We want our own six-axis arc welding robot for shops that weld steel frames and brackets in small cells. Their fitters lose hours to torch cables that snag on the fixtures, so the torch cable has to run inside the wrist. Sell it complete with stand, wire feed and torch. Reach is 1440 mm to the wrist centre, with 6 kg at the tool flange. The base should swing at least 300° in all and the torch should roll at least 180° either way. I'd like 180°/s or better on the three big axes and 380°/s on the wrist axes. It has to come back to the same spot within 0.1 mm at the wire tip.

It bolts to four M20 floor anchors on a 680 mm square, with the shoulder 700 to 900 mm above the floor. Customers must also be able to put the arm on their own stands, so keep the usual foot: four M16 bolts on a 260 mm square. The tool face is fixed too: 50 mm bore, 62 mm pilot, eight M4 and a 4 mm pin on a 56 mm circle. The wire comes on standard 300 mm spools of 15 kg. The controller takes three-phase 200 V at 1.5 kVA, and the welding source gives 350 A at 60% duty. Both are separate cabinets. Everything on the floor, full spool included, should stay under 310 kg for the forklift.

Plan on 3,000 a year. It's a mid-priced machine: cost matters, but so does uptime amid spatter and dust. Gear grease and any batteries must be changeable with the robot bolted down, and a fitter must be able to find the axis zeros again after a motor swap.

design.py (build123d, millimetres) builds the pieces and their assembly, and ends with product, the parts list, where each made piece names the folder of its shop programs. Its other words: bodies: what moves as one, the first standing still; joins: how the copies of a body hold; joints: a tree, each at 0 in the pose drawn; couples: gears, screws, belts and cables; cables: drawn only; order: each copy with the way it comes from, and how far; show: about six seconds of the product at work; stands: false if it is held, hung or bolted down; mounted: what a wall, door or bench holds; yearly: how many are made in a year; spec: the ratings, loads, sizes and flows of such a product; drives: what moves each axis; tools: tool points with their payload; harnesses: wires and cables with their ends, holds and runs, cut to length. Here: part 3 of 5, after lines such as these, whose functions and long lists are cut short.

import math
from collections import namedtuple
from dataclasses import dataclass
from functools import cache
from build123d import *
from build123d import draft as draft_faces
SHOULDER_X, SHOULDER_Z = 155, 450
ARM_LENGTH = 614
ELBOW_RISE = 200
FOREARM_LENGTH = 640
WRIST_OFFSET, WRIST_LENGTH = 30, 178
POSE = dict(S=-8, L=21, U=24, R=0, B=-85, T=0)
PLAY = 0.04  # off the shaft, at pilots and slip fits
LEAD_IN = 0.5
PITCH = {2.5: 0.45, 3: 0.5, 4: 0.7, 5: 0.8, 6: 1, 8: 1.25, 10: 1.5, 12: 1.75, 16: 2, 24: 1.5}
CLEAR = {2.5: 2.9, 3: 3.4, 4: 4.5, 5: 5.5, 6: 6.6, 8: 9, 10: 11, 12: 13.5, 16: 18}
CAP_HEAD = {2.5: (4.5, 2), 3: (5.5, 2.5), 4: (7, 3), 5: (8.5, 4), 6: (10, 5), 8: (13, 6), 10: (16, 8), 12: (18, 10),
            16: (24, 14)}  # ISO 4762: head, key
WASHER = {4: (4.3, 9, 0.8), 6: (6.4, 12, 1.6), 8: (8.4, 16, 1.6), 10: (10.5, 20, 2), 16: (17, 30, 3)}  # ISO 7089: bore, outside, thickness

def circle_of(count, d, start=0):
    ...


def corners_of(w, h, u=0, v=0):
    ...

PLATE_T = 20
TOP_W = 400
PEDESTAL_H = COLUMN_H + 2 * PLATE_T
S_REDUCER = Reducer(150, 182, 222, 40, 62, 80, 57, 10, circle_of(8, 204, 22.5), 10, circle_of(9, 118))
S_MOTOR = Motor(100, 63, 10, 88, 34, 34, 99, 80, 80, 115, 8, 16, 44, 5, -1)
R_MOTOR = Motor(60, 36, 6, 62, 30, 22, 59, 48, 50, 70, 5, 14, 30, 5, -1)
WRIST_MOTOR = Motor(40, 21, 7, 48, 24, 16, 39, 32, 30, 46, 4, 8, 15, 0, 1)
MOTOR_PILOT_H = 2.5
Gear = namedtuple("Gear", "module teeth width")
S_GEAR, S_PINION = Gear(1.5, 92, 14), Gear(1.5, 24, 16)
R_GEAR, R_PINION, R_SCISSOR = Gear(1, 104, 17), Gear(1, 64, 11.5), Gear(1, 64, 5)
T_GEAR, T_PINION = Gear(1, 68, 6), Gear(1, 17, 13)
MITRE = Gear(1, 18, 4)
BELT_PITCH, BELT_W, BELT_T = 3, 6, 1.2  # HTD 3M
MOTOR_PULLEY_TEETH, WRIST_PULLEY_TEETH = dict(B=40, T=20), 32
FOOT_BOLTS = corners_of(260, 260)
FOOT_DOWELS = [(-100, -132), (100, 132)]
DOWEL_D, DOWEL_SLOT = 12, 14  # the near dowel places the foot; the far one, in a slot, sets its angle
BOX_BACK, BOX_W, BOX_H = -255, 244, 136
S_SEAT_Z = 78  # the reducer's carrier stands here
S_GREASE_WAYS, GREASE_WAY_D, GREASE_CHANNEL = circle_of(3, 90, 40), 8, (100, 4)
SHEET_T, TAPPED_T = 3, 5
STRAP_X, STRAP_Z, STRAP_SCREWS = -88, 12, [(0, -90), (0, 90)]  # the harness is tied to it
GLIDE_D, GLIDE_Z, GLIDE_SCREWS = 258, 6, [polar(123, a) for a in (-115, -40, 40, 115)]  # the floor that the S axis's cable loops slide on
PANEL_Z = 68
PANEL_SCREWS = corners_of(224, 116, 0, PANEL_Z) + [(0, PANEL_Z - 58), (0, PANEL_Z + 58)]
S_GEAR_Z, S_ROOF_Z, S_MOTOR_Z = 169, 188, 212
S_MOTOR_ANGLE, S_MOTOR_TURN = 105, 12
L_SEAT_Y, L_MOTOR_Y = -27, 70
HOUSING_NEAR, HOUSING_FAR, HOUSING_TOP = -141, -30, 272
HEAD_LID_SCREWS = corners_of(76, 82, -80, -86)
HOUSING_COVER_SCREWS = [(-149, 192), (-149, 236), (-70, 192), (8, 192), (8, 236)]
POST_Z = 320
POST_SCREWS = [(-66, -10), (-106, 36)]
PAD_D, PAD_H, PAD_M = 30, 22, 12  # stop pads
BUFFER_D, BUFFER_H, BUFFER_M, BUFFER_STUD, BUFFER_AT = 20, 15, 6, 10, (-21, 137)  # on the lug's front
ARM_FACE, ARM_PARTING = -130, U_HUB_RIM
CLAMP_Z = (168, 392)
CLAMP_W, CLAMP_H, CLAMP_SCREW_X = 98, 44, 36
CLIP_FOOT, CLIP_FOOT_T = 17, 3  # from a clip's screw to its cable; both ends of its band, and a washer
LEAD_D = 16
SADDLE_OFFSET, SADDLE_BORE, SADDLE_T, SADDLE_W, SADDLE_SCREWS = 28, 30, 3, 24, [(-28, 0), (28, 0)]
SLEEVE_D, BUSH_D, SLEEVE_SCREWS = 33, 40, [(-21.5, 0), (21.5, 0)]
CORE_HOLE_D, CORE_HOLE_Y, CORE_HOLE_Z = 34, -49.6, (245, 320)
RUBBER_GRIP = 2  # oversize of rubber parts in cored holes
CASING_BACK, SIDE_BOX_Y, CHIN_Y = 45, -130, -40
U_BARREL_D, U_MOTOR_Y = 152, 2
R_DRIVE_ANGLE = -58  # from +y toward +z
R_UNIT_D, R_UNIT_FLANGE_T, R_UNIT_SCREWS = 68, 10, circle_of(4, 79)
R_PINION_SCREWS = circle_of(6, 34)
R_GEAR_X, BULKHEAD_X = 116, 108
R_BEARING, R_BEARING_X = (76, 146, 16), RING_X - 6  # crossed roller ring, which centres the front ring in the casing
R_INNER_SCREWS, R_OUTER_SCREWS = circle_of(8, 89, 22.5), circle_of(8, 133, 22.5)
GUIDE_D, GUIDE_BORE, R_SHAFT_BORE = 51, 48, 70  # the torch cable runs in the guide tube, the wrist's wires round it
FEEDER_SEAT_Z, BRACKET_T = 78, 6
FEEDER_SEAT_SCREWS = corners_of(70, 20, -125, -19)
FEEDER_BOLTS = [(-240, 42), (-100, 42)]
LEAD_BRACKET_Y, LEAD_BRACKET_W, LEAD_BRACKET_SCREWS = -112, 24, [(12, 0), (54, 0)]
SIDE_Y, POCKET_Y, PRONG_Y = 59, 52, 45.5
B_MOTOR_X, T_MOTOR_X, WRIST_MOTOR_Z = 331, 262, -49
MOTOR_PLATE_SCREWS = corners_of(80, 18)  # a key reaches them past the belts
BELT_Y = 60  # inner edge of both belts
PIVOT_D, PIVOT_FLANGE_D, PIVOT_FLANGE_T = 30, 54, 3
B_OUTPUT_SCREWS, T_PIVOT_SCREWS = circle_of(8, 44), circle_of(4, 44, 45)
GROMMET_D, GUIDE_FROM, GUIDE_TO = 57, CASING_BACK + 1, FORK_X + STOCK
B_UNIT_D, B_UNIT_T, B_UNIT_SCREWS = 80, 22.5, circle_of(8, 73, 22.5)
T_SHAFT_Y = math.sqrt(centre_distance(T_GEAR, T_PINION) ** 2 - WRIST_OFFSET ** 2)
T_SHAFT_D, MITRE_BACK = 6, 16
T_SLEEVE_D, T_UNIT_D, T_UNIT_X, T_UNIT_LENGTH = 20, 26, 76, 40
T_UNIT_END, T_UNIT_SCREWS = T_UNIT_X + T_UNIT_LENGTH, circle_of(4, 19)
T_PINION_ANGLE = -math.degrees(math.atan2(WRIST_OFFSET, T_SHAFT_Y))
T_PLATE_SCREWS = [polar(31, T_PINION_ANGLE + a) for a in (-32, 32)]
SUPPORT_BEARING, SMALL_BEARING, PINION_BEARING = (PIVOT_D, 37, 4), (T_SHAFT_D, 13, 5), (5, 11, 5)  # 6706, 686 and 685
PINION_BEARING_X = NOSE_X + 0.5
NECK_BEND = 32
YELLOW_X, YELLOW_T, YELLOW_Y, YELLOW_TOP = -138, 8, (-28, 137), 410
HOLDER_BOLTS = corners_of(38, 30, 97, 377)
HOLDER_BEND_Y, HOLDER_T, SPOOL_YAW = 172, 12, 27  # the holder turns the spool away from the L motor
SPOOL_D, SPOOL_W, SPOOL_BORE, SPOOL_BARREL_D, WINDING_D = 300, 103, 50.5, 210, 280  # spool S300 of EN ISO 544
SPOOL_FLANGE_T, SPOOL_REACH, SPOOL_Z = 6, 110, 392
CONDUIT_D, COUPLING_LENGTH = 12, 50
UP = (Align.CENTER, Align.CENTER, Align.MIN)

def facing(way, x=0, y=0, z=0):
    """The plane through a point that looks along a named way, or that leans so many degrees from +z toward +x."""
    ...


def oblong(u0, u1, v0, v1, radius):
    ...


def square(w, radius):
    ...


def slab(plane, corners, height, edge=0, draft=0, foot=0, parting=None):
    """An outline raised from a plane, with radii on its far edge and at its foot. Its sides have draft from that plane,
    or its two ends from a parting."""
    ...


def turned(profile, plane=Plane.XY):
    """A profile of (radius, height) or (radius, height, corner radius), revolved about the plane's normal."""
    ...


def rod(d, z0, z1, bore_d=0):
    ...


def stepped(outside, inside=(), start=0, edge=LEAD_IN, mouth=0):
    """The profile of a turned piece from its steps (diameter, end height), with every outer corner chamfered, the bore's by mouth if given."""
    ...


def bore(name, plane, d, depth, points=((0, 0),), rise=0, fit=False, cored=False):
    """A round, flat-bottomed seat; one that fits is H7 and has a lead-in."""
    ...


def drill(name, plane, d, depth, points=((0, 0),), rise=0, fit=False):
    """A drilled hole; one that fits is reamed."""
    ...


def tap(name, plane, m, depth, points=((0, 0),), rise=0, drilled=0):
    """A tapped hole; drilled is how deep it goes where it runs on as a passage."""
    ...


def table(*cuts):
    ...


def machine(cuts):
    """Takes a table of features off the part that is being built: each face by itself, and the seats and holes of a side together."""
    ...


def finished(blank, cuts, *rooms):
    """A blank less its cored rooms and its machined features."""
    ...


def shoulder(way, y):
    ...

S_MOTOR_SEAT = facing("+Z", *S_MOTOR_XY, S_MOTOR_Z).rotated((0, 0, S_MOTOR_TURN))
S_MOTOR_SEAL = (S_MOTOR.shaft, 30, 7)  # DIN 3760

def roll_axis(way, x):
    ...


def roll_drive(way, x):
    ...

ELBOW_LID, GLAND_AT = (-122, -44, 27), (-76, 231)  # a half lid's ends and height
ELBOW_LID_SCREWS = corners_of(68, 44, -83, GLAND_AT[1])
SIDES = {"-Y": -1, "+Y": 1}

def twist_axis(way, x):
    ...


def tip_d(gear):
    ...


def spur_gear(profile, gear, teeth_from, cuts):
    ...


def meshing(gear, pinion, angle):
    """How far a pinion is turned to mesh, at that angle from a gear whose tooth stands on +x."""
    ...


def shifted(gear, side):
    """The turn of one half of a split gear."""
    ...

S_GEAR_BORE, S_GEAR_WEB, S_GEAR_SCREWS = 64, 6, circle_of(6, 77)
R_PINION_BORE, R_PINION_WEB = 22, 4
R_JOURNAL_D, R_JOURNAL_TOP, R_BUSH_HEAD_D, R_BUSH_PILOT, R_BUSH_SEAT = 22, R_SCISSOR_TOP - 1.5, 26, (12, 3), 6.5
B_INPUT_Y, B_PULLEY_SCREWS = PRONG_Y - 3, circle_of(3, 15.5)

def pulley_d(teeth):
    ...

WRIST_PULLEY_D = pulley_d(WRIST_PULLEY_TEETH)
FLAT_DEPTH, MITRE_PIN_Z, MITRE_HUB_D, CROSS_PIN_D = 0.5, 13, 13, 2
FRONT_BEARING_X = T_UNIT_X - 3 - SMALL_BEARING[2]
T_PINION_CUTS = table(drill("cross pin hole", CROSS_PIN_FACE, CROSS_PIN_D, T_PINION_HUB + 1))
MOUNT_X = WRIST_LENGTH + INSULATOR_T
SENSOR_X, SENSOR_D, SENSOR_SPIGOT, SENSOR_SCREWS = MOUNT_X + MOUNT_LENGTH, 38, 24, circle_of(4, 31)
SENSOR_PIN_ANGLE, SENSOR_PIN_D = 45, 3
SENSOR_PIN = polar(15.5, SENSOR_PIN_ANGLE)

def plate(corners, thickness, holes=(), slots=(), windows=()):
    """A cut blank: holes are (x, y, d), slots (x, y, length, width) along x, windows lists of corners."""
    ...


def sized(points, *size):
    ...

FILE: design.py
TOP_PLATE_CUTS = table(tap("foot threads", facing("+Z", z=PLATE_T), 16, PLATE_T, FOOT_BOLTS), drill("dowel holes", facing("+Z", z=PLATE_T),
        DOWEL_D, PLATE_T + 1, FOOT_DOWELS, fit=True))


def top_plate_blank():
    return plate(square(TOP_W, 8), PLATE_T, [(0, 0, 30)])


def make_top_plate():
    return finished(top_plate_blank(), TOP_PLATE_CUTS)


# connector plate, seen from inside the base
Socket = namedtuple("Socket", "y length screws pins")
SOCKET_W, SOCKET_BACK, SOCKET_LEVERS = 35, 14, 57
# bulkhead housings of size 16B, with four modules in a row, and of size 10B
POWER_SOCKET = Socket(-79, 86, corners_of(32, 103), [(24 * (n // rows / (columns - 1) - 0.5), 15 * (k - 1.5) + 5 * (n % rows - (rows - 1) / 2))
                                                     for k, (poles, columns, rows) in enumerate(((4, 4, 1), (8, 4, 2), (12, 6, 2), (17, 6, 3)))
                                                     for n in range(poles)] + [(0, -36)])
SIGNAL_SOCKET = Socket(-19, 66, corners_of(32, 83), [(4.8 * (n % 6 - 2.5), 6 * (n // 6 - 3)) for n in range(42)])
SOCKETS = (POWER_SOCKET, SIGNAL_SOCKET)
STUD_AT, GAS_AT = (84, 92), (84, 52)
STUD_M, GAS_M, GLAND_M, FITTING_THREAD, LOCKNUT_T = 24, 12, 24, 10, 5
HATCH_Y = 38
HATCH_SCREWS = [(HATCH_Y, 20), (HATCH_Y, 118)]
BOARD_AT, BOARD_SIZE, BOARD_HOLES, BOARD_T, SPACER_H = (HATCH_Y, 88), (44, 40), corners_of(35, 31), 1.6, 8
BATTERY_AT, BATTERY_SCREWS = (HATCH_Y, 50), [(-13, -15), (13, -15)]
BOARD_SCREWS = [(BOARD_AT[0] + u, BOARD_AT[1] + v) for u, v in BOARD_HOLES]
CONNECTOR_PLATE_CUTS = table(tap("socket threads", facing("+Z", z=TAPPED_T), 4, TAPPED_T,
                                 [(s.y + u, PANEL_Z + v) for s in SOCKETS for u, v in s.screws]),
                             tap("hatch threads", facing("+Z", z=TAPPED_T), 4, TAPPED_T, HATCH_SCREWS))
BATTERY_HATCH_CUTS = table(tap("spacer threads", facing("+Z", z=SHEET_T), 3, SHEET_T, BOARD_SCREWS),
                           tap("battery threads", facing("+Z", *BATTERY_AT, SHEET_T), 3, SHEET_T, BATTERY_SCREWS))


def connector_plate_blank():
    return plate(oblong(-119, 119, PANEL_Z - 65, PANEL_Z + 65, 5), TAPPED_T, sized(PANEL_SCREWS, CLEAR[5]) + [(*STUD_AT, STUD_M + 0.4),
            (*GAS_AT, GAS_M + 0.4)],
                 windows=[oblong(s.y - SOCKET_W / 2, s.y + SOCKET_W / 2, PANEL_Z - s.length / 2, PANEL_Z + s.length / 2, 3) for s in SOCKETS]
                 + [oblong(HATCH_Y - 24, HATCH_Y + 24, 27, 111, 3)])


def make_connector_plate():
    return finished(connector_plate_blank(), CONNECTOR_PLATE_CUTS)


def battery_hatch_blank():
    """It comes out with the battery and its board, while the connector plate stays on."""
    return plate(oblong(HATCH_Y - 28, HATCH_Y + 28, 14, 124, 10), SHEET_T, sized(HATCH_SCREWS, CLEAR[4]))


def make_battery_hatch():
    return finished(battery_hatch_blank(), BATTERY_HATCH_CUTS)


def make_tie_strap():
    return plate(oblong(-10, 10, -100, 100, 8), SHEET_T, sized(STRAP_SCREWS, CLEAR[5]), [(0, y, 8, 4) for y in (-26, 0, 26)])


def make_glide_plate():
    """It shuts the base from below, and the greased cable loops slide on it"""
    with BuildPart() as part:
        Cylinder(GLIDE_D / 2, SHEET_T, align=UP)
        with Locations(*GLIDE_SCREWS):
            Hole(CLEAR[4] / 2)
    return part.part


HEAD_CLIP = Pos(-76, -96) * Rot(0, 0, -25)
HEAD_LID_CUTS = table(tap("clip thread", Plane(HEAD_CLIP * Pos(CLIP_FOOT, 0, TAPPED_T)), 5, TAPPED_T))


def head_lid_blank():
    return plate(oblong(-126, -35, -134, -38, 8), TAPPED_T, sized(HEAD_LID_SCREWS, CLEAR[5]))


def make_head_lid():
    return finished(head_lid_blank(), HEAD_LID_CUTS)


def make_housing_cover():
    return plate([(-157, 184, 6), (16, 184, 6), (16, 250, 8), (-146, 250, 6), (-157, 240, 6)], SHEET_T, sized(HOUSING_COVER_SCREWS, CLEAR[5]))

GEARBOX_PLATE_CUTS = table(drill("gearbox holes", facing("+Z", T_SHAFT_Y, -WRIST_OFFSET, SHEET_T), CLEAR[2.5], SHEET_T + 1, T_UNIT_SCREWS),
                           drill("screw holes", facing("+Z", z=SHEET_T), CLEAR[3], SHEET_T + 1, T_PLATE_SCREWS))


def gearbox_plate_blank():
    """Drawn about the T axis. It joins the planetary gearbox's face to the floor of the gear room"""
    with BuildPart() as part:
        with BuildSketch():
            SlotArc(Edge.make_circle(31, start_angle=T_PINION_ANGLE - 33, end_angle=T_PINION_ANGLE + 33), 7.5)
            with Locations((T_SHAFT_Y, -WRIST_OFFSET)):
                Circle(T_UNIT_D / 2 - 0.4)
                Circle(4.5, mode=Mode.SUBTRACT)
        extrude(amount=SHEET_T, dir=(0, 0, 1))
    return part.part


def make_gearbox_plate():
    return finished(gearbox_plate_blank(), GEARBOX_PLATE_CUTS)


CLAMP_PLATE_CUTS = table(tap("saddle threads", facing("+Z", 0, -SADDLE_OFFSET, TAPPED_T), 6, TAPPED_T, SADDLE_SCREWS))


def clamp_plate_blank():
    w, h, tab, tab_w = CLAMP_W / 2, CLAMP_H / 2 - 4, -SADDLE_OFFSET - SADDLE_W / 2 - 2, SADDLE_SCREWS[1][0] + 9
    half = [(w, h, 16), (w, -8, 8), (tab_w, -20, 8), (tab_w, tab, 5)]
    return plate(half + [(-x, y, r) for x, y, r in half[::-1]], TAPPED_T,
                 [(-CLAMP_SCREW_X, 0, CLEAR[6]), (CLAMP_SCREW_X, 0, CLEAR[6]), *sized(SLEEVE_SCREWS, CLEAR[4])])


def make_clamp_plate():
    return finished(clamp_plate_blank(), CLAMP_PLATE_CUTS)


def make_elbow_lid():
    """One of two halves, which close round the split gland of the finished harness"""
    y0, y1, high = ELBOW_LID
    screws = [(y, z - GLAND_AT[1]) for y, z in ELBOW_LID_SCREWS if z > GLAND_AT[1]]
    return plate([(y0, 0.1, 0), (y1, 0.1, 0), (y1, high, 5), (y0, high, 5)], SHEET_T, sized(screws, CLEAR[4]) + [(GLAND_AT[0], 0, GLAND_M + 0.4)])


WRIST_MOTOR_SCREWS = circle_of(2, WRIST_MOTOR.bolt_circle, 45)


def make_motor_plate():
    """Its slots tension the belt"""
    return plate(oblong(-46, 46, -22, 22, 5), SHEET_T, sized(circle_of(4, WRIST_MOTOR.bolt_circle, 45), CLEAR[4])
                 + [(0, 0, WRIST_MOTOR.pilot + 0.3)], sized(MOTOR_PLATE_SCREWS, 7.5, CLEAR[4]))


FEEDER_TIE_X = -205
FEEDER_PLATE_CUTS = table(bore("screw seats", facing("+Z", z=BRACKET_T), 12, 3.5, FEEDER_SEAT_SCREWS))


def feeder_plate_blank():
    """Its slots let the feeder slide back to take up the torch cable's slack."""
    return plate([(-262, 78, 8), (-262, 22, 8), (-200, 10, 20), (-174, -40, 8), (-76, -40, 8), (-76, 78, 8)], BRACKET_T,
                 sized(FEEDER_SEAT_SCREWS, CLEAR[6]),
                 [*sized(FEEDER_BOLTS, 28, CLEAR[10]), (FEEDER_TIE_X, 64, 14, 6)])


def make_feeder_plate():
    return finished(feeder_plate_blank(), FEEDER_PLATE_CUTS)


def angle_bracket(foot, leg, thickness, radius, y0, y1, angle=90):
    """A foot that lies toward +x from a bend along y, and a leg, drawn flat toward -x, that stands up from it."""
    with BuildPart() as part:
        add(foot)
        with BuildSketch(Plane.YZ):
            with Locations(((y0 + y1) / 2, thickness / 2)):
                Rectangle(y1 - y0, thickness)
        hinge = Axis((0, 0, thickness + radius), (0, 1, 0))
        revolve(axis=hinge, revolution_arc=angle)
        add(leg.rotate(hinge, angle))
    return part.part


LEAD_BRACKET_R, LEAD_BRACKET_BEND, LEAD_BRACKET_REACH = 6, 61, 62
LEAD_BRACKET_FORM = (TAPPED_T, LEAD_BRACKET_R, -LEAD_BRACKET_W / 2, LEAD_BRACKET_W / 2, LEAD_BRACKET_BEND)
LEAD_BRACKET_CLIP = (Pos(0, 0, TAPPED_T + LEAD_BRACKET_R) * Rot(0, LEAD_BRACKET_BEND, 0) * Pos(-LEAD_BRACKET_REACH, 0, -TAPPED_T - LEAD_BRACKET_R)
                     * Rot(180, 0, 0))
LEAD_BRACKET_CUTS = table(tap("clip thread", Plane(LEAD_BRACKET_CLIP * Pos(CLIP_FOOT)), 5, TAPPED_T))


def lead_bracket_legs():
    w, foot, leg = LEAD_BRACKET_W / 2, LEAD_BRACKET_SCREWS[1][0] + 9, -LEAD_BRACKET_REACH - 8
    return (plate([(0, -w, 0), (foot, -w, 5), (foot, w, 5), (0, w, 0)], TAPPED_T, sized(LEAD_BRACKET_SCREWS, CLEAR[5])),
            plate([(0, -w, 0), (0, w, 0), (leg, w, 5), (leg, -w, 5)], TAPPED_T))


def make_lead_bracket():
    """It holds the welding lead on the elbow, so that the U axis's bending and twist end before the feeder's terminal."""
    return finished(angle_bracket(*lead_bracket_legs(), *LEAD_BRACKET_FORM), LEAD_BRACKET_CUTS)


YELLOW_R, HOLDER_R = 10, 21
YELLOW_BEND_X, YELLOW_BEND_Z = YELLOW_X + YELLOW_T + YELLOW_R, POST_Z + YELLOW_T + YELLOW_R


def transport_bracket_legs():
    y0, y1 = YELLOW_Y
    top = YELLOW_BEND_Z - YELLOW_TOP
    foot = plate([(0, y0, 0), (66, y0, 10), (78, 0, 10), (34, 40, 20), (34, y1, 8), (0, y1, 0)], YELLOW_T)
    leg = plate([(0, y0, 0), (0, y1, 0), (top, y1, 12), (top, y0 + 60, 20), (top + 8, y0, 10)], YELLOW_T,
                [(top + 28, y0 + 24, 20)] + [(YELLOW_BEND_Z - z, y, CLEAR[10]) for y, z in HOLDER_BOLTS])
    return foot, leg


TRANSPORT_BRACKET_CUTS = table(drill("screw holes", facing("+Z", -YELLOW_BEND_X, 0, YELLOW_T), CLEAR[12], YELLOW_T + 1, POST_SCREWS))


def make_transport_bracket():
    return finished(angle_bracket(*transport_bracket_legs(), YELLOW_T, YELLOW_R, *YELLOW_Y), TRANSPORT_BRACKET_CUTS)


# the spool holder is drawn with x from its bend toward the spindle, and y up
HOLDER_BEND_X, HOLDER_SPAN = YELLOW_X + HOLDER_R, (334, 420)
HOLDER_FORM = (HOLDER_T, HOLDER_R, *HOLDER_SPAN, 90 - SPOOL_YAW)
CONDUIT_SCREW_AT, CONDUIT_RISE = (56, 670), 35
SPOOL_HOLDER_CUTS = table(tap("clip thread", facing("+Z", *CONDUIT_SCREW_AT, HOLDER_T), 5, HOLDER_T))


def spool_holder_legs():
    """The mast carries the wire conduit's inlet"""
    z0, z1 = HOLDER_SPAN
    x, mast, top = SPOOL_REACH, CONDUIT_SCREW_AT[0], CONDUIT_SCREW_AT[1] + 10
    foot = plate([(0, z0, 0), (70, z0, 40), (x + 40, SPOOL_Z - 40, 30), (x + 40, SPOOL_Z + 40, 30), (mast + 24, SPOOL_Z + 52, 20),
                  (mast + 10, top, 6), (mast - 14, top, 6), (mast - 14, z1, 8), (0, z1, 0)],
                 HOLDER_T, [(x, SPOOL_Z, CLEAR[16])])
    end = HOLDER_BOLTS[0][0] - 20 - HOLDER_BEND_Y
    leg = plate([(0, z0, 0), (0, z1, 0), (end, z1, 8), (end, z0, 8)], HOLDER_T,
                [(y - HOLDER_BEND_Y, z, CLEAR[10]) for y, z in HOLDER_BOLTS])
    return foot, leg


def make_spool_holder():
    return finished(angle_bracket(*spool_holder_legs(), *HOLDER_FORM), SPOOL_HOLDER_CUTS)


def make_battery_board():
    w, h = BOARD_SIZE
    return plate(oblong(-w / 2, w / 2, -h / 2, h / 2, 0), BOARD_T, sized(BOARD_HOLES, 3.2))


# ================================================================ standard parts
def hexagon(flats, z0, z1):
    return slab(Plane.XY.offset(z0), [(*p, 0) for p in circle_of(6, flats / math.cos(math.pi / 6))], z1 - z0)


def shank(m, length):
    return [(0, -length), (m / 2 - PITCH[m] / 2, -length), (m / 2, PITCH[m] / 2 - length), (m / 2, 0)]


@cache
def cap_screw(m, length):
    head, key = CAP_HEAD[m]
    return finished(turned([*shank(m, length), (head / 2, 0), (head / 2, 0.9 * m), (head / 2 - 0.1 * m, m), (0, m)]), {},
                    hexagon(key, 0.45 * m, m))


@cache
def button_screw(m, length):
    head, high, key = {4: (7.6, 2.2, 2.5), 5: (9.5, 2.75, 3), 6: (10.5, 3.3, 4)}[m]
    return finished(turned([*shank(m, length), (head / 2, 0), (head / 2, 0.15 * high), (0.4 * head, 0.65 * high), (0.25 * head, high),
                            (0, high)]), {}, hexagon(key, 0.3 * high, high))


@cache
def set_screw(m, length):
    return finished(turned([*shank(m, length), (0, 0)]), {}, hexagon(m / 2, -0.4 * length, 0))


@cache
def hex_bolt(m, length, flats, high):
    with BuildPart() as part:
        add(turned([*shank(m, length), (0, 0)]))
        add(hexagon(flats, 0, high))
    return part.part


@cache
def washer(m):
    bore_d, outside, thickness = WASHER[m]
    return rod(outside, 0, thickness, bore_d)


@cache
def dowel(d, length):
    return turned(stepped([(d, length)], edge=min(d / 10, LEAD_IN)))


@cache
def spring_pin(d, length):
    """Its slot is drawn shut"""
    return turned(stepped([(d, length)], [(0.6 * d, length)], edge=d / 10, mouth=d / 50))


def hex_nut(m, flats, high):
    return finished(hexagon(flats, 0, high), {}, rod(m, 0, high))


def nyloc_nut():
    with BuildPart() as part:
        add(hex_nut(10, 16, 8.4))
        add(turned([(5, 8.4), (7.5, 8.4), (7.5, 11.4, 1), (5, 11.4)]))
    return part.part


def spacer():
    return finished(hex_bolt(3, SHEET_T, 5.5, SPACER_H), {}, rod(3, 2, SPACER_H))


@cache
def inner_ring(bore_d, outside, width):
    return rod(bore_d + 0.32 * (outside - bore_d), 0, width, bore_d)


@cache
def outer_ring(bore_d, outside, width):
    return rod(outside, 0, width, bore_d + 0.32 * (outside - bore_d) + 0.1)


def roller_race(size, gap=0):
    """The inner ring of a crossed roller bearing, with the vee of its rollers."""
    bore_d, outside, width = size
    r, vee = bore_d / 2 + 0.18 * (outside - bore_d) + gap, width / 4
    return turned([(bore_d / 2, 0), (r, 0), (r, vee), (r + vee, 2 * vee), (r, 3 * vee), (r, width), (bore_d / 2, width)])


def roller_ring(size):
    return finished(rod(size[1], 0, size[2], size[0]), {}, roller_race(size, 0.05))


def r_bearing_inner():
    return finished(roller_race(R_BEARING), table(drill("holes", facing("-Z"), CLEAR[5], R_BEARING[2], R_INNER_SCREWS)))


R_BEARING_CUTS = table(drill("holes", facing("-Z"), CLEAR[5], R_BEARING[2], R_OUTER_SCREWS),
                       bore("seats", facing("-Z"), 9.5, 6, R_OUTER_SCREWS))


def lip_seal(shaft, outside, width):
    """Its lip is drawn 0.2 into the shaft; its rim is drawn as pressed in"""
    a, b = shaft / 2 - 0.2, outside / 2
    wall = (b - a) / 4
    return turned([(a + wall, 0), (b, 0), (b, width), (b - wall, width), (b - wall, wall), (a + 2 * wall, wall), (a + wall, 0.8 * width),
                   (a, 0.8 * width), (a, 0.6 * width)])


# ================================================================ servo motors and reducers
def keyed_shaft(spec, z0, z1, play=0):
    """A motor's shaft end with its key or flat; with play, the bore that takes it."""
    r = spec.shaft / 2
    with BuildPart() as part:
        add(rod(spec.shaft, z0, z1))
        if spec.key:
            add(slab(Plane.XY.offset(z0), oblong(0, r + 0.4 * spec.key + play, -spec.key / 2, spec.key / 2, 0), z1 - z0))
        else:
            add(slab(Plane.XY.offset(z0), oblong(r - FLAT_DEPTH, r + 1, -r, r, 0), z1 - z0), mode=Mode.SUBTRACT)
    return part.part


def motor_sockets(spec):
    """Middle and size of the power and the encoder socket; their mouths look along y."""
    size = 22 if spec.frame > R_MOTOR.frame else 18 if spec.key else 12
    brake_end = spec.flange + spec.stator + spec.brake
    return (((spec.brake_d + size - 1) / 2, 0, brake_end - spec.brake / 2),
            size), (((spec.encoder_d + size) / 2 - 1, 0, brake_end + spec.encoder / 2), size)


def motor_section(spec):
    """The frame, with its corners drawn in to clear the flange screws."""
    a, notch = spec.frame / 2, spec.bolt_circle / math.sqrt(8) - 0.9 * spec.m
    quarter = [(a, spec.land / 2, 2), (notch, notch, 2), (spec.land / 2, a, 2)]
    return [(*tuple(Vector(u, v).rotate(Axis.Z, 90 * k))[:2], r) for k in range(4) for u, v, r in quarter]


@cache
def motor_stator(spec):
    end = spec.flange + spec.stator
    with BuildPart() as part:
        add(slab(Plane.XY, square(spec.frame, spec.frame / 12), spec.flange))
        add(slab(Plane.XY.offset(spec.flange), motor_section(spec), spec.stator, 1))
        add(rod(spec.pilot - PLAY, -MOTOR_PILOT_H, 0))
        with Locations((0, 0, spec.flange + spec.stator / 2)):  # cooling flutes
            with PolarLocations(spec.frame / 2, 4):
                with GridLocations(0, spec.frame / 7, 1, 3):
                    Box(spec.frame / 25, spec.frame / 25, spec.stator - 12, mode=Mode.SUBTRACT)
        add(rod(0.5 * spec.frame, spec.flange + 4, end - 4), mode=Mode.SUBTRACT)
        add(rod(spec.shaft + 0.1, -MOTOR_PILOT_H, end), mode=Mode.SUBTRACT)
        with PolarLocations(spec.bolt_circle / 2, 4, 45):
            Cylinder((CLEAR[spec.m] if spec.key else spec.m) / 2, spec.flange, align=UP, mode=Mode.SUBTRACT)
    return part.part


def s_motor_stator():
    """Its shaft ends in the S axis's grease, so it comes with a lip seal in its flange"""
    return finished(motor_stator(S_MOTOR), table(bore("seal seat", facing("-Z", z=-MOTOR_PILOT_H), *S_MOTOR_SEAL[1:], fit=True)))


def motor_tail(spec, k, z0, z1, d):
    """The brake's or the encoder's housing, with its socket."""
    at, size = motor_sockets(spec)[k]
    with BuildPart() as part:
        add(turned([(0, z0), (d / 2, z0, 1), (d / 2, z1, d / 20), (0, z1)]))
        with Locations((at[0] - 2, 0, at[2])):
            Box(size + 4, size, size + 2)
        add(rod(0.75 * spec.encoder_d, z0 + 4, z0 + 10), mode=Mode.SUBTRACT)
        add(rod(spec.shaft + 0.1, z0, z1 - 6 * k), mode=Mode.SUBTRACT)
    return part.part


@cache
def motor_brake(spec):
    return motor_tail(spec, 0, spec.flange + spec.stator, spec.flange + spec.stator + spec.brake, spec.brake_d)


@cache
def motor_encoder(spec):
    start = spec.flange + spec.stator + spec.brake
    return motor_tail(spec, 1, start, start + spec.encoder, spec.encoder_d)


@cache
def motor_rotor(spec):
    """Shaft, magnets, brake disc and code disc."""
    end = spec.flange + spec.stator
    with BuildPart() as part:
        add(keyed_shaft(spec, -spec.shaft_length, -5))
        add(rod(spec.shaft, -5, end + spec.brake + 8))
        add(rod(0.5 * spec.frame - 2, spec.flange + 4.05, end - 4.05))
        for z in (end, end + spec.brake):
            add(rod(0.75 * spec.encoder_d - 2, z + 5, z + 8))
    return part.part


def carrier_body(spec, gap=0):
    r, rib = spec.carrier / 2 + gap, spec.carrier / 2 + 5 + gap
    return turned([(0, 0), (r, 0), (r, 12 - gap), (rib, 17 - gap), (rib, spec.length - 13 + gap), (r, spec.length - 8 + gap),
                   (r, spec.length), (0, spec.length)])


def carrier_threads(spec):
    return tap("carrier threads", facing("-Z"), spec.carrier_m, 2 * spec.carrier_m + 2, spec.carrier_holes)


def reducer_case(spec):
    profile = stepped([(spec.body - PLAY, spec.flange_from), (spec.flange, spec.flange_to), (spec.body - PLAY, spec.length)], start=7)
    holes = drill("case holes", facing("-Z", z=spec.flange_from), CLEAR[spec.case_m], spec.flange_to - spec.flange_from, spec.case_holes)
    return finished(turned(profile), table(holes), carrier_body(spec, 0.05))


def reducer_carrier(spec, input_d, input_from):
    return finished(carrier_body(spec), table(carrier_threads(spec)), rod(spec.bore + 0.5, 0, spec.length),
                    rod(input_d, input_from, spec.length))


S_INPUT_TOP = S_GEAR_Z - S_SEAT_Z
S_INPUT_THREADS = tap("gear threads", facing("+Z", z=S_INPUT_TOP), 5, 8, S_GEAR_SCREWS)


def s_reducer_input():
    profile = stepped([(76, 66), (68, S_REDUCER.length + 1), (88, S_INPUT_TOP), (S_GEAR_BORE - PLAY, S_INPUT_TOP + 4)],
                      [(S_REDUCER.bore, S_INPUT_TOP + 4)], 56)
    return finished(turned(profile), table(S_INPUT_THREADS))


def s_reducer_carrier():
    """The open ways along its three cranks are drawn as plain holes"""
    ways = drill("grease ways", facing("-Z"), GREASE_WAY_D, S_REDUCER.length, S_GREASE_WAYS)
    return finished(reducer_carrier(S_REDUCER, 68.1, 60), table(ways), rod(76.1, 55.95, 66.05))


def input_pinion(motor, sleeve_d, teeth, length):
    """The reducer's input pinion, keyed on the motor's shaft and locked by a set screw on the key."""
    gear = Gear(1.25, teeth, 12)
    profile = stepped([(tip_d(gear), -motor.shaft_length - 4), (sleeve_d, -5)], start=-length)
    screw = table(drill("set screw", facing("+X", sleeve_d / 2, 0, 8 - motor.shaft_length), 4, sleeve_d / 2))
    return finished(spur_gear(profile, gear, -length, screw), {}, keyed_shaft(motor, -motor.shaft_length, -5, 0.3))


R_UNIT_LENGTH = R_GEAR_X - CASING_BACK
R_MOTOR_THREADS = tap("motor threads", facing("+Z", z=R_UNIT_FLANGE_T), 5, 8, circle_of(4, R_MOTOR.bolt_circle, 45))
R_OUTPUT_THREADS = tap("pinion threads", facing("-Z", z=-R_UNIT_LENGTH), 4, 9, R_PINION_SCREWS)
R_CENTRE_SEAT = bore("centre seat", facing("-Z", z=-R_UNIT_LENGTH - R_PINION_WEB), R_BUSH_PILOT[0], R_BUSH_PILOT[1] + 0.5)
R_CENTRE_THREAD = tap("centre thread", R_CENTRE_SEAT.plane.offset(-R_CENTRE_SEAT.depth), 6, 13)


def r_unit_spindle(gap=0):
    return turned(stepped([(R_PINION_BORE - PLAY, -R_UNIT_LENGTH), (44 + 2 * gap, -58 - gap), (56 + 2 * gap, -36 + gap)],
                          start=-R_UNIT_LENGTH - R_PINION_WEB))


def r_unit_case():
    body = turned(stepped([(R_UNIT_D - PLAY, 0), (88, R_UNIT_FLANGE_T)], start=6 - R_UNIT_LENGTH))
    top = facing("+Z", z=R_UNIT_FLANGE_T)
    return finished(body, table(bore("pilot", top, R_MOTOR.pilot, 3), bore("room", top, 40, 47),
                                drill("holes", top, CLEAR[4], R_UNIT_FLANGE_T, R_UNIT_SCREWS), R_MOTOR_THREADS), r_unit_spindle(0.05))


def r_unit_input():
    return finished(rod(36, -45.5, -8), {}, keyed_shaft(R_MOTOR, -R_MOTOR.shaft_length, -5, 0.3))


# the B unit's heights are distances from the forearm's middle plane
B_UNIT_FROM = PRONG_Y - B_UNIT_T
B_OUTPUT_THREADS = tap("output threads", facing("+Z", z=PRONG_Y), 4, 8, B_OUTPUT_SCREWS)
B_INPUT_THREADS = tap("pulley threads", facing("+Z", z=B_INPUT_Y), 3, 7, B_PULLEY_SCREWS)
B_CASE_FACE = facing("+Z", z=PRONG_Y - 3)
B_CASE_CUTS = table(drill("holes", B_CASE_FACE, CLEAR[3], B_UNIT_T, B_UNIT_SCREWS), bore("seats", B_CASE_FACE, 6, 5.5, B_UNIT_SCREWS))


def b_unit_spindle(gap=0):
    return turned(stepped([(50 + 2 * gap, 30 - gap), (62 + 2 * gap, 38 + gap), (54 + 2 * gap, PRONG_Y)], start=B_UNIT_FROM + 2 - gap))


def b_unit_shaft(gap=0):
    return turned(stepped([(32 + 2 * gap, 33 + gap), (21 + 2 * gap, B_INPUT_Y)], start=26 - gap))


def b_unit_case():
    return finished(turned(stepped([(B_UNIT_D - PLAY, PRONG_Y - 3)], start=B_UNIT_FROM)), B_CASE_CUTS, b_unit_spindle(0.05))


def b_unit_output():
    return finished(b_unit_spindle(), table(B_OUTPUT_THREADS), rod(PIVOT_D, B_INPUT_Y - 1, PRONG_Y), b_unit_shaft(0.05))


def b_unit_input():
    return finished(b_unit_shaft(), table(B_INPUT_THREADS), rod(10, 25, B_INPUT_Y))


T_UNIT_THREADS = tap("face threads", facing("+Z", z=T_UNIT_END), 2.5, 5.5, T_UNIT_SCREWS)
T_UNIT_SHAFT = WRIST_MOTOR._replace(shaft=T_SHAFT_D)


def t_unit_case():
    return finished(turned(stepped([(T_UNIT_D - PLAY, T_UNIT_END)], start=T_UNIT_X)), table(T_UNIT_THREADS), rod(8, T_UNIT_X, T_UNIT_X + 2),
                    rod(12.1, T_UNIT_X + 0.95, T_UNIT_X + 18),
                    rod(16.1, T_UNIT_X + 17.95, T_UNIT_END - 7.95), rod(T_SHAFT_D + 0.1, T_UNIT_END - 8, T_UNIT_END))


def t_unit_input():
    """Its hub reaches back to the long shaft's front bearing."""
    hub = FRONT_BEARING_X + SMALL_BEARING[2] + 0.05
    body = turned(stepped([(7.8, T_UNIT_X + 1), (12, T_UNIT_X + 17.9)], start=hub, edge=0.1))
    return finished(body, {}, rod(T_SHAFT_D, hub, T_UNIT_X + 1), keyed_shaft(T_UNIT_SHAFT, T_UNIT_X, T_UNIT_X + 10))


def t_unit_output():
    with BuildPart() as part:
        add(rod(16, T_UNIT_X + 18, T_UNIT_END - 8))
        add(turned(stepped([(T_SHAFT_D - 0.02, PINION_BEARING_X - 0.3), (PINION_BEARING[0] - 0.006, PINION_BEARING_X + 4.5)],
                           start=T_UNIT_END - 9, edge=0.3)))
        machine(T_PINION_CUTS)
    return part.part


def belt(axis, motor_x, side):
    """A toothed belt on its two pulleys, about the B axis; its teeth are left off"""
    motor = Vector(motor_x - FOREARM_LENGTH, -side * WRIST_MOTOR_Z)
    along, motor_d = motor.normalized(), pulley_d(MOTOR_PULLEY_TEETH[axis])
    spread = math.degrees(math.acos((WRIST_PULLEY_D - motor_d) / 2 / motor.length))
    left, right = along.rotate(Axis.Z, spread), along.rotate(Axis.Z, -spread)
    with BuildPart() as part:
        with BuildSketch(Plane.XY.offset(BELT_Y)):
            for over, mode in ((BELT_T, Mode.ADD), (0, Mode.SUBTRACT)):
                driven, driver = WRIST_PULLEY_D / 2 + over, motor_d / 2 + over
                with BuildLine():
                    ThreePointArc(left * driven, -along * driven, right * driven)
                    Line(right * driven, motor + right * driver)
                    ThreePointArc(motor + right * driver, motor + along * driver, motor + left * driver)
                    Line(motor + left * driver, left * driven)
                make_face(mode=mode)
        extrude(amount=BELT_W)
    return part.part


# ================================================================ torch, feeder and spool; the torch's heights are distances from the B axis
BELLOWS_X, HOLDER_X, NECK_X, BEND_X, BEND_R, NECK_D = 253, 275, 301, 322, 60, 15
SENSOR_THREADS = tap("mount threads", facing("-Z", z=SENSOR_X), 3, 9, SENSOR_SCREWS)
NECK_END = Pos(0, -BEND_R, BEND_X) * Rot(NECK_BEND, 0, 0) * Pos(0, BEND_R, 26)
NOZZLE_LENGTH, STICK_OUT = 84, 12


def shock_sensor():
    with BuildPart() as part:
        add(turned(stepped([(SENSOR_SPIGOT - PLAY, SENSOR_X), (SENSOR_D + 3, SENSOR_X + 5), (SENSOR_D, BELLOWS_X - 6),
                            (SENSOR_D + 2, BELLOWS_X), (18, HOLDER_X), (28, HOLDER_X + 8)],
                           [(5, HOLDER_X + 8)], MOUNT_X - 4)))
        add(slab(facing("+Y", 0, 15, SENSOR_X + 22), oblong(-9, 9, -14, 14, 3), 11, 2))  # switch box
        with BuildLine() as path:  # gas pipe round the joint
            FilletPolyline((0, 22, SENSOR_X + 34), (0, 25, HOLDER_X + 4), (0, 10, HOLDER_X + 4), radius=9)
        with BuildSketch(Plane(path.line @ 0, z_dir=path.line % 0)):
            Circle(2.5)
        sweep()
        machine(table(SENSOR_THREADS))
        with BuildSketch(Plane.XY.offset(SENSOR_X)):  # the spigot centres it, and the dowel in this radial slot sets its angle
            with Locations(SENSOR_PIN):
                SlotOverall(SENSOR_PIN_D + 1.5, SENSOR_PIN_D + PLAY, rotation=SENSOR_PIN_ANGLE)
        extrude(amount=4, mode=Mode.SUBTRACT)
    return part.part


def bellows():
    folds = [((19.5, 14)[k % 2], BELLOWS_X + 3 + 4 * k, 1.2) for k in range(5)]
    return turned([(9, BELLOWS_X), (16, BELLOWS_X), *folds, (14, HOLDER_X), (9, HOLDER_X)])


def neck_clamp():
    return finished(slab(Plane.XY.offset(HOLDER_X + 8), [(-13, 13, 6), (-13, -10, 3), (-7, -20, 2), (7, -20, 2), (13, -10, 3), (13, 13, 6)],
                         NECK_X - HOLDER_X - 8, 1, foot=1), {}, rod(NECK_D, HOLDER_X, NECK_X))


def torch_neck():
    with BuildPart() as part:
        with BuildLine():
            straight = Line((0, 0, HOLDER_X + 8), (0, 0, BEND_X))
            bend = TangentArc(straight @ 1, (NECK_END * Pos(0, 0, -26)).position, tangent=(0, 0, 1))
            Line(bend @ 1, NECK_END.position)
        with BuildSketch(Plane.XY.offset(HOLDER_X + 8)):
            Circle(NECK_D / 2)
            Circle(2.5, mode=Mode.SUBTRACT)
        sweep()
    return part.part


def contact_tip():
    """Diffuser, tip and the wire that stands out of it."""
    with BuildPart() as part:
        add(turned([(0, 44), (2.5, 44), (2.5, 0), (8.5, 0), (8.5, 5), (7, 6), (7, 12), (5.5, 12), (5.5, 32), (3.5, 35), (3.5, 46), (3, 47),
                    (3, NOZZLE_LENGTH - 6), (1.5, NOZZLE_LENGTH),
                    (0.6, NOZZLE_LENGTH), (0.6, NOZZLE_LENGTH + STICK_OUT), (0, NOZZLE_LENGTH + STICK_OUT)]))
        with Locations((0, 0, 40)):  # gas holes
            with PolarLocations(3, 4):
                Cylinder(1.25, 4, rotation=(0, 90, 0), mode=Mode.SUBTRACT)
    return part.part


def nozzle():
    return turned([(5.5, 12), (7.5, 12), (7.5, NOZZLE_LENGTH - 18), (6.2, NOZZLE_LENGTH), (5, NOZZLE_LENGTH), (5.5, NOZZLE_LENGTH - 18)])


FEEDER_Z, FEEDER_FOOT_T, FEEDER_BACK, FEEDER_FRONT, FEEDER_TOP, FEEDER_MOTOR_X = FEEDER_SEAT_Z + BRACKET_T, 6, -206, -90, 232, -120
FEEDER_OUTLET_X, FEEDER_INLET_X, LUG_AT, LUG_WAY = -10, -374, (-24, -34, ELBOW_RISE), (0, -1, 0)
ROLL_COVER_AT, ROLL_COVER_D, VALVE_AT = (-146, 178), 84, (-90, -36, 186)
VALVE_SOCKET, SENSOR_SOCKET = (-73, -25, 170), (-73, -38, 170)
OUTLET_THREAD, VALVE_THREAD = tap("outlet", roll_axis("+X", FEEDER_FRONT), 16, 18), tap("valve", facing("+Z", *VALVE_AT), 10, 10)
BOOT_SPIGOT = (16, 30)
HOSE_ROD, HOSE_ROD_D = [(-148, -8, 124), (-318, 22, 110), (-356, 32, 50)], 8  # the hose and the leads are tied along it
ROD_KNEE, ROD_TIP = (Plane(b, (Vector(b) - a).cross(Vector(0, 0, 1)), Vector(b) - a) for a, b in zip(HOSE_ROD, HOSE_ROD[1:]))


def feeder_body():
    near, far = (facing(way, ROLL_COVER_AT[0], 0, ROLL_COVER_AT[1]) for way in SIDES)
    r = ROLL_COVER_D / 2
    with BuildPart() as part:
        # foot, and a ribbed stand with the rod that carries the bundle
        add(Pos(0, 0, FEEDER_Z) * plate([(-254, 56, 8), (-254, 28, 8), (-196, 12, 10), (-172, -24, 8), (-86, -24, 8), (-86, 56, 8)],
                                        FEEDER_FOOT_T, sized(FEEDER_BOLTS, CLEAR[10])))
        add(slab(facing("+Y", y=8), [(-170, FEEDER_Z + 2, 3), (-96, FEEDER_Z + 2, 3), (-96, 170, 3), (-160, 170, 3)], 10, 2, foot=2))
        for x in (-152, -112):
            add(slab(facing("+X", x), [(-22, FEEDER_Z + 2, 3), (12, FEEDER_Z + 2, 3), (12, 160, 3), (-10, 160, 3)], 8, 2, foot=2))
        with BuildLine() as path:
            FilletPolyline(*HOSE_ROD, radius=36)
        with BuildSketch(Plane(HOSE_ROD[0], z_dir=ROD_KNEE.z_dir)):
            Circle(HOSE_ROD_D / 2)
        sweep(path=path.line)
        # worm wheel's drum with its bolted lid, and the worm's barrel under the motor
        add(turned([(0, -22), (r + 2, -22, 4), (r + 2, 24, 2), (r - 2, 24), (r - 4, 32, 4), (16, 34), (14, 42, 3), (0, 42)], far))
        for p in circle_of(5, ROLL_COVER_D + 2, 30):
            add(far * Pos(*p) * turned([(0, -8), (6.5, -8, 3), (6.5, 26), (4, 26), (4, 31, 1), (0, 31)]))
        add(turned([(0, 132), (16, 132, 3), (16, 140), (25, 140, 5), (25, 214, 8), (32, FEEDER_TOP), (0, FEEDER_TOP)], facing("+Z", FEEDER_MOTOR_X)))
        # wire guide block, and the round roll cover with its hinge and thumb screw
        add(slab(facing("+X", FEEDER_BACK + 10), oblong(-20, 20, ELBOW_RISE - 20, ELBOW_RISE + 20, 7), FEEDER_FRONT - FEEDER_BACK - 10, 3, foot=3))
        add(turned([(0, 20), (r, 20), (r, 38, 6), (r - 11, 38), (r - 13, 35), (20, 35), (17, 41, 2), (7, 41), (7, 45, 1.5), (0, 45)], near))
        add(facing("+Z", ROLL_COVER_AT[0] - r, -27, ROLL_COVER_AT[1]) * rod(10, -16, 16))
        # pressure arm on its pivot, and its spring knob
        add(slab(facing("-Y", y=-4), [(-192, 212, 4), (-126, 212, 4), (-126, 234, 8), (-176, 234, 10), (-192, 226, 4)], 24, 2))
        add(facing("-Y", -136, -26, 225) * rod(10, 0, 6))
        add(turned([(0, 0), (4, 0), (4, 10), (7, 10), (7, 22), (9, 24), (9, 44, 2), (0, 44)], facing("+Z", -172, -13, 231)))
        # bracket for the gas valve, with the sockets for the valve and the shock sensor
        add(slab(facing("+Z", z=VALVE_AT[2] - VALVE_THREAD.depth), oblong(-101, -64, -45, -12, 6), VALVE_THREAD.depth, 2, foot=2))
        for socket in (VALVE_SOCKET, SENSOR_SOCKET):
            add(Pos(socket) * rod(11, 0, 8))
        add(Pos(FEEDER_MOTOR_X, 0, FEEDER_TOP) * feeder_motor())
        add(turned(stepped([(30, 0), BOOT_SPIGOT], start=-12, edge=1.5), roll_axis("-X", FEEDER_BACK)))  # conduit coupling
        machine(table(OUTLET_THREAD, VALVE_THREAD))
    return part.part


def gas_valve():
    """A solenoid cartridge, whose hose fitting passes its bracket."""
    with BuildPart() as part:
        add(turned(stepped([(8, -VALVE_THREAD.depth), (VALVE_THREAD.d, 0), (13, 8), (17, 36), (8, 42)], start=-20, edge=1)))
        add(hexagon(17, 0, 7))
    return part.part


def conduit_boot():
    """It keeps the conduit from kinking at the feeder."""
    length, grip = FEEDER_BACK - FEEDER_INLET_X, BOOT_SPIGOT[0] / 2 - 0.3
    return turned([(1.5, BOOT_SPIGOT[1]), (grip, BOOT_SPIGOT[1]), (grip, 0), (13, 0), (13, 50, 20), (10.5, length - 50, 20), (8, length, 1),
                   (1.5, length)], roll_axis("-X", FEEDER_BACK))


def feeder_outlet():
    """The torch cable's socket, with the terminal for the welding lead."""
    with BuildPart() as part:
        add(turned(stepped([(OUTLET_THREAD.d, 0), (28, 26), (36, FEEDER_OUTLET_X - FEEDER_FRONT)], start=-14, edge=1.5),
                   roll_axis("+X", FEEDER_FRONT)))
        add(turned(stepped([(LEAD_D + 6, 0)], start=-32, edge=1.5), Plane(LUG_AT, z_dir=LUG_WAY)))
    return part.part


def feeder_motor():
    """A bolted flange, the brush end, and the can with its four tie rod ridges."""
    with BuildPart() as part:
        add(slab(Plane.XY, square(70, 12), 9, 2, foot=2))
        add(turned([(0, 0), (32, 0), (32, 13), (38, 16), (38, 30), (34, 32), (34, 44), (36, 46), (36, 144, 4), (20, 144), (18, 147, 1), (0, 147)]))
        with Locations((0, 0, 9)):
            with PolarLocations(40, 4, 45):
                Cylinder(4, 5, align=UP)
        with Locations((0, 0, 28)):
            with PolarLocations(35, 4, 20):
                Cylinder(4, 112, align=UP)
    return part.part


def wire_spool():
    """Two flanges, and a barrel on eight spokes."""
    r, barrel, hub = SPOOL_D / 2, SPOOL_BARREL_D / 2, SPOOL_BORE / 2
    half = [(hub, 0, 0), (r, 0, 1), (r, SPOOL_FLANGE_T, 1), (barrel, SPOOL_FLANGE_T, 0)]
    with BuildPart() as part:
        add(turned(half + [(u, SPOOL_W - z, corner) for u, z, corner in half[::-1]]))
        for z in (0, SPOOL_W / 2 + 1.5):
            with BuildSketch(Plane.XY.offset(z)):
                Circle(barrel - 40)
                Circle(40, mode=Mode.SUBTRACT)
                with PolarLocations(r / 2, 8):
                    Rectangle(r, 4, mode=Mode.SUBTRACT)
            extrude(amount=SPOOL_W / 2 - 1.5, mode=Mode.SUBTRACT)
    return part.part


SPINDLE_COLLAR, DRAG_ROOM, DRAG_FREE = 6, 2, 2.8
SPINDLE_END = SPINDLE_COLLAR + SPOOL_W + DRAG_ROOM
SPINDLE_D, SPINDLE_M, SPINDLE_NUT_T, DRAG_D = SPOOL_BORE - 0.5, 24, 16, 66
TAB_WASHER_T, TAB_W, TAB_DEPTH, TAB_PLAY = 3, 5, 3, 0.2
DRAG_TRAVEL = 4  # the standard spool may be 3 narrower
SPINDLE_SHOULDER, SPINDLE_NUT_Z = SPINDLE_END - DRAG_ROOM - DRAG_TRAVEL, SPINDLE_END + TAB_WASHER_T
SPINDLE_TIP = SPINDLE_NUT_Z + SPINDLE_NUT_T
SPINDLE_THREAD = tap("bolt thread", facing("-Z"), 16, 38)


def spool_spindle():
    with BuildPart() as part:
        add(turned(stepped([(76, SPINDLE_COLLAR), (SPINDLE_D, SPINDLE_SHOULDER), (SPINDLE_M, SPINDLE_TIP)])))
        with Locations((0, 0, SPINDLE_SHOULDER)):  # keyways for the tab washer
            with PolarLocations(SPINDLE_M / 2, 2):
                Box(2 * TAB_DEPTH, TAB_W, SPINDLE_TIP - SPINDLE_SHOULDER, align=UP, mode=Mode.SUBTRACT)
        machine(table(SPINDLE_THREAD))
    return part.part


def tab_washer():
    """It carries the felt on its spigot, and is keyed to the spindle, so that the spool can't turn the drag nut"""
    with BuildPart() as part:
        add(turned(stepped([(SPINDLE_D, 0), (DRAG_D, TAB_WASHER_T)], start=-DRAG_ROOM)))
        with BuildSketch(Plane.XY.offset(-DRAG_ROOM)):
            Circle(SPINDLE_M / 2 + TAB_PLAY)
            with PolarLocations(SPINDLE_M / 2 + TAB_PLAY, 2):
                Rectangle(2 * TAB_DEPTH, TAB_W - TAB_PLAY, mode=Mode.SUBTRACT)
        extrude(amount=DRAG_ROOM + TAB_WASHER_T, mode=Mode.SUBTRACT)
    return part.part

# ================================================================ cable fittings
def cable_clip(d):
    """A cushioned P-clip; its cable runs along y."""
    with BuildPart() as part:
        with BuildSketch(Plane.XZ):
            with Locations((0, d / 2 + 2)):
                Circle(d / 2 + 2)
            Rectangle(CLIP_FOOT + 6, CLIP_FOOT_T, align=Align.MIN)
            with Locations((0, d / 2 + 2)):
                Circle(d / 2, mode=Mode.SUBTRACT)
        extrude(amount=8, both=True)
        with Locations((CLIP_FOOT, 0, 0)):
            Hole(CLEAR[5] / 2)
    return part.part


def arch(w, top):
    return [(-w / 2, 0, 0), (w / 2, 0, 0), (w / 2, top, w / 2 - 0.5), (-w / 2, top, w / 2 - 0.5)]


def saddle():
    """Two screws draw it down over its rubber; the cable runs along y."""
    ear = SADDLE_SCREWS[1][0] + 8
    with BuildPart() as part:
        add(plate(oblong(-ear, ear, -SADDLE_W / 2, SADDLE_W / 2, 5), SADDLE_T, sized(SADDLE_SCREWS, CLEAR[6])))
        add(slab(facing("-Y", y=SADDLE_W / 2), arch(SADDLE_BORE + 2 * SADDLE_T, SADDLE_BORE + SADDLE_T), SADDLE_W))
        fillet(part.edges().filter_by(Axis.Y).filter_by_position(Axis.Z, SADDLE_T, SADDLE_T).sort_by_distance((0, 0, 0))[:2], SADDLE_T)
        add(slab(facing("-Y", y=SADDLE_W / 2), arch(SADDLE_BORE, SADDLE_BORE), SADDLE_W), mode=Mode.SUBTRACT)
    return part.part


def saddle_rubber():
    """It is slit to go round the cable, and is drawn as squeezed"""
    with BuildPart() as part:
        add(slab(facing("-Y", y=SADDLE_W / 2 + 2), arch(SADDLE_BORE, SADDLE_BORE), SADDLE_W + 4))
        add(facing("-Y", z=SADDLE_BORE / 2) * rod(LEAD_D, -SADDLE_W, SADDLE_W), mode=Mode.SUBTRACT)
    return part.part


def swivel_clip():
    """A collared sleeve grips the cable and turns in the clip; both are drawn as one"""
    with BuildPart() as part:
        add(cable_clip(LEAD_D))
        for way in SIDES:
            add(facing(way, z=LEAD_D / 2 + 2) * rod(LEAD_D + 3.4, 8, 10, LEAD_D))
    return part.part


def conduit_coupling():
    """The wire conduit's end fitting; its neck is pushed into the clip up to the shoulder."""
    with BuildPart() as part:
        add(turned(stepped([(CONDUIT_D, 8.5), (CONDUIT_D + 3, 30), (CONDUIT_D + 6, COUPLING_LENGTH)], start=-13)))
        add(hexagon(19, 22, 32))
        add(rod(3, -13, COUPLING_LENGTH), mode=Mode.SUBTRACT)
    return part.part


SLEEVE_DROP = 33
SLEEVE_WAY = drill("bore", facing("-Y", 0, -10, -SLEEVE_DROP), SLEEVE_D, 20)
SLEEVE_CAP_THREADS = tap("inserts", facing("+Z", z=-SLEEVE_DROP), 4, 10, SLEEVE_SCREWS)


def sleeve_holder():
    body = slab(facing("-Y", y=10), oblong(-26, 26, -SLEEVE_DROP, 0, 0), 20)
    return finished(body, table(drill("screw holes", facing("+Z"), CLEAR[4], SLEEVE_DROP, SLEEVE_SCREWS), SLEEVE_WAY))


def sleeve_cap():
    """It is slid in behind the laid harness, and drawn up to its holder from outside."""
    body = slab(facing("-Y", 0, 10, -SLEEVE_DROP), [(-26, 0, 0), (-26, -21, 8), (26, -21, 8), (26, 0, 0)], 20)
    return finished(body, table(SLEEVE_CAP_THREADS, SLEEVE_WAY))


def sleeve_bush():
    """It is slit, and opens to go round the laid harness."""
    return finished(turned(stepped([(BUSH_D + RUBBER_GRIP, 0), (BUSH_D + 6, 3)], [(SLEEVE_D, 3)], -8)), {},
                    slab(Plane.XY.offset(-8), oblong(0, BUSH_D, -0.2, 0.2, 0), 11))


def guide_grommet():
    return turned(stepped([(GROMMET_D + RUBBER_GRIP, 0), (GROMMET_D + 8, 3)], [(GUIDE_D - 0.6, 0), (GUIDE_BORE, 3)], -10))


def stop_pad():
    return finished(rod(PAD_D, 0, PAD_H, CLEAR[PAD_M]), {}, rod(19, PAD_H - PAD_M, PAD_H))


def stop_buffer():
    return turned([(0, -BUFFER_STUD), (BUFFER_M / 2, -BUFFER_STUD), (BUFFER_M / 2, 0), (BUFFER_D / 2, 0), (BUFFER_D / 2, BUFFER_H, 2), (0, BUFFER_H)])


def core_cap():
    r, grip = CORE_HOLE_D / 2, RUBBER_GRIP / 2
    return turned([(0, -9), (r - 1, -9), (r + grip, -6), (r + grip, 0), (r + 4, 0), (r + 4, 3, 2), (0, 3)])


def panel_fitting(m, outside, bore_d):
    """A threaded fitting that a lock nut holds in a sheet."""
    with BuildPart() as part:
        add(turned(stepped([(m + 1, -4), (m, FITTING_THREAD)], start=-outside)))
        add(hexagon(m + 5, -5, 0))
        add(rod(bore_d, -outside, FITTING_THREAD), mode=Mode.SUBTRACT)
    return part.part


def welding_socket():
    with BuildPart() as part:
        add(panel_fitting(STUD_M, 30, 13))
        add(rod(14, -4, FITTING_THREAD))
    return part.part


def lock_nut(m):
    return hex_nut(m, m + 5, LOCKNUT_T)


def panel_socket(socket):
    w, h, levers = SOCKET_W, socket.length, SOCKET_LEVERS / 2
    with BuildPart() as part:
        add(plate(oblong(-21.5, 21.5, -h / 2 - 13.5, h / 2 + 13.5, 3), 4, sized(socket.screws, CLEAR[4])))
        add(slab(Plane.XY.offset(-SOCKET_BACK), oblong(0.5 - w / 2, w / 2 - 0.5, 0.5 - h / 2, h / 2 - 0.5, 3), 42))
        for turn in (0, 180):  # locking levers on their pegs
            add(Rot(0, 0, turn) * facing("+X", 0, h / 2 - 13, 12) * rod(5, -levers, levers))
            add(Rot(0, 0, turn) * slab(facing("+X", -levers), oblong(h / 2 + 14, h / 2 + 20, 22, 30, 2), 2 * levers))
            for x in (-levers, levers - 5):
                add(Rot(0, 0, turn) * slab(facing("+X", x), [(h / 2 - 19, 7, 3), (h / 2 - 6, 7, 3), (h / 2 + 19, 23, 1), (h / 2 + 16, 29, 1),
                                                            (h / 2 - 19, 18, 3)], 5))
        add(slab(Plane.XY.offset(16), oblong(3 - w / 2, w / 2 - 3, 3 - h / 2, h / 2 - 3, 2), 12), mode=Mode.SUBTRACT)
        with Locations(*[(u, -v, 16) for u, v in socket.pins]):
            Cylinder(1, 8, align=UP)
    return part.part


def battery_pack():
    with BuildPart() as part:
        add(plate(oblong(-18, 18, -20, 10, 3), 2, sized(BATTERY_SCREWS, CLEAR[3])))
        add(slab(Plane.XY.offset(2), oblong(-17, 17, -9, 9, 8), 54, 2))
    return part.part


# ================================================================ the links' frames, and the seats on them
BASE = Pos(0, 0, PEDESTAL_H)
HEAD = BASE * Rot(0, 0, POSE["S"])
ARM = HEAD * Pos(SHOULDER_X, 0, SHOULDER_Z) * Rot(0, POSE["L"], 0)
ELBOW = ARM * Pos(0, 0, ARM_LENGTH) * Rot(0, -POSE["U"], 0)
FORE = ELBOW * Pos(0, 0, ELBOW_RISE) * Rot(POSE["R"], 0, 0)
WRIST = FORE * Pos(FOREARM_LENGTH, 0, 0) * Rot(0, -POSE["B"], 0)


def on(frame, plane, turn=0):
    return frame * plane.location * Rot(0, 0, turn)


def lifted(z):
    return Pos(0, 0, z)


def pattern(place, points, z=0):
    return [place * Pos(u, v, z) for u, v in points]


def against(z, radius, length):
    """Where a set screw stands whose tip bears at that radius on +x."""
    return facing("+X", radius + length, 0, z).location


OVER = Rot(180, 0, 0)
TWIST = on(WRIST, twist_axis("+X", 0))
TOOL = TWIST * Rot(0, 0, POSE["T"])
PANEL = on(BASE, facing("+X", BOX_BACK - TAPPED_T))
HATCH = PANEL * lifted(-SHEET_T)
BOARD = HATCH * Pos(*BOARD_AT, SHEET_T + SPACER_H)
S_DRIVE = on(HEAD, S_MOTOR_SEAT, 90)
S_ROTOR = on(HEAD, S_MOTOR_SEAT, meshing(S_GEAR, S_PINION, S_MOTOR_ANGLE) - S_MOTOR_TURN)
L_DRIVE = on(HEAD, shoulder("+Y", L_MOTOR_Y), 90)
U_DRIVE = on(ELBOW, facing("+Y", y=U_MOTOR_Y), 135)
ROLL_FIXED, ROLL = on(ELBOW, roll_axis("+X", 0)), on(FORE, facing("+X"))
R_UNIT = on(ELBOW, roll_drive("-X", CASING_BACK))
R_DRIVE = R_UNIT * lifted(R_UNIT_FLANGE_T)
R_OUTPUT = on(ELBOW, roll_drive("+X", R_GEAR_X), meshing(R_GEAR, R_PINION, R_DRIVE_ANGLE))
R_FIXED_HALF, R_SPRUNG_HALF = R_OUTPUT * shifted(R_PINION, -1), R_OUTPUT * shifted(R_PINION, 1)
B_PLATE, T_PLATE = on(FORE, facing("-Y", B_MOTOR_X, 0, WRIST_MOTOR_Z)), on(FORE, facing("+Y", T_MOTOR_X, 0, WRIST_MOTOR_Z))
B_DRIVE, T_DRIVE = on(FORE, facing("+Y", B_MOTOR_X, -POCKET_Y, WRIST_MOTOR_Z), 180), on(FORE,
        facing("-Y", T_MOTOR_X, POCKET_Y, WRIST_MOTOR_Z))
B_SIDE, T_SIDE = on(FORE, facing("-Y", FOREARM_LENGTH)), on(FORE, facing("+Y", FOREARM_LENGTH))
B_UNIT, CROSS = on(WRIST, facing("-Y")), on(WRIST, facing("+Y"), 180 / MITRE.teeth)
LONG = on(WRIST, facing("+X", y=T_SHAFT_Y))
T_OUTPUT = LONG * Rot(0, 0, meshing(T_GEAR, T_PINION, T_PINION_ANGLE))
T_FIXED_HALF, T_SPRUNG_HALF = TOOL * shifted(T_GEAR, 1), TOOL * shifted(T_GEAR, -1)
CLAMPS = [on(ARM, facing("-Y", 0, ARM_FACE, z), turn) for z, turn in zip(CLAMP_Z, (0, 180))]
HOLDER_FACE = HEAD * Pos(HOLDER_BEND_X, HOLDER_BEND_Y) * Rot(0, 0, SPOOL_YAW) * Pos(0, HOLDER_R + HOLDER_T)
HOLDER, SPINDLE = on(HOLDER_FACE, facing("-Y")), on(HOLDER_FACE, facing("+Y", SPOOL_REACH, 0, SPOOL_Z))
LEAD_GUIDE = HEAD * lifted(HOUSING_TOP + TAPPED_T) * HEAD_CLIP
SADDLES = [place * Pos(0, -SADDLE_OFFSET, TAPPED_T) for place in CLAMPS]
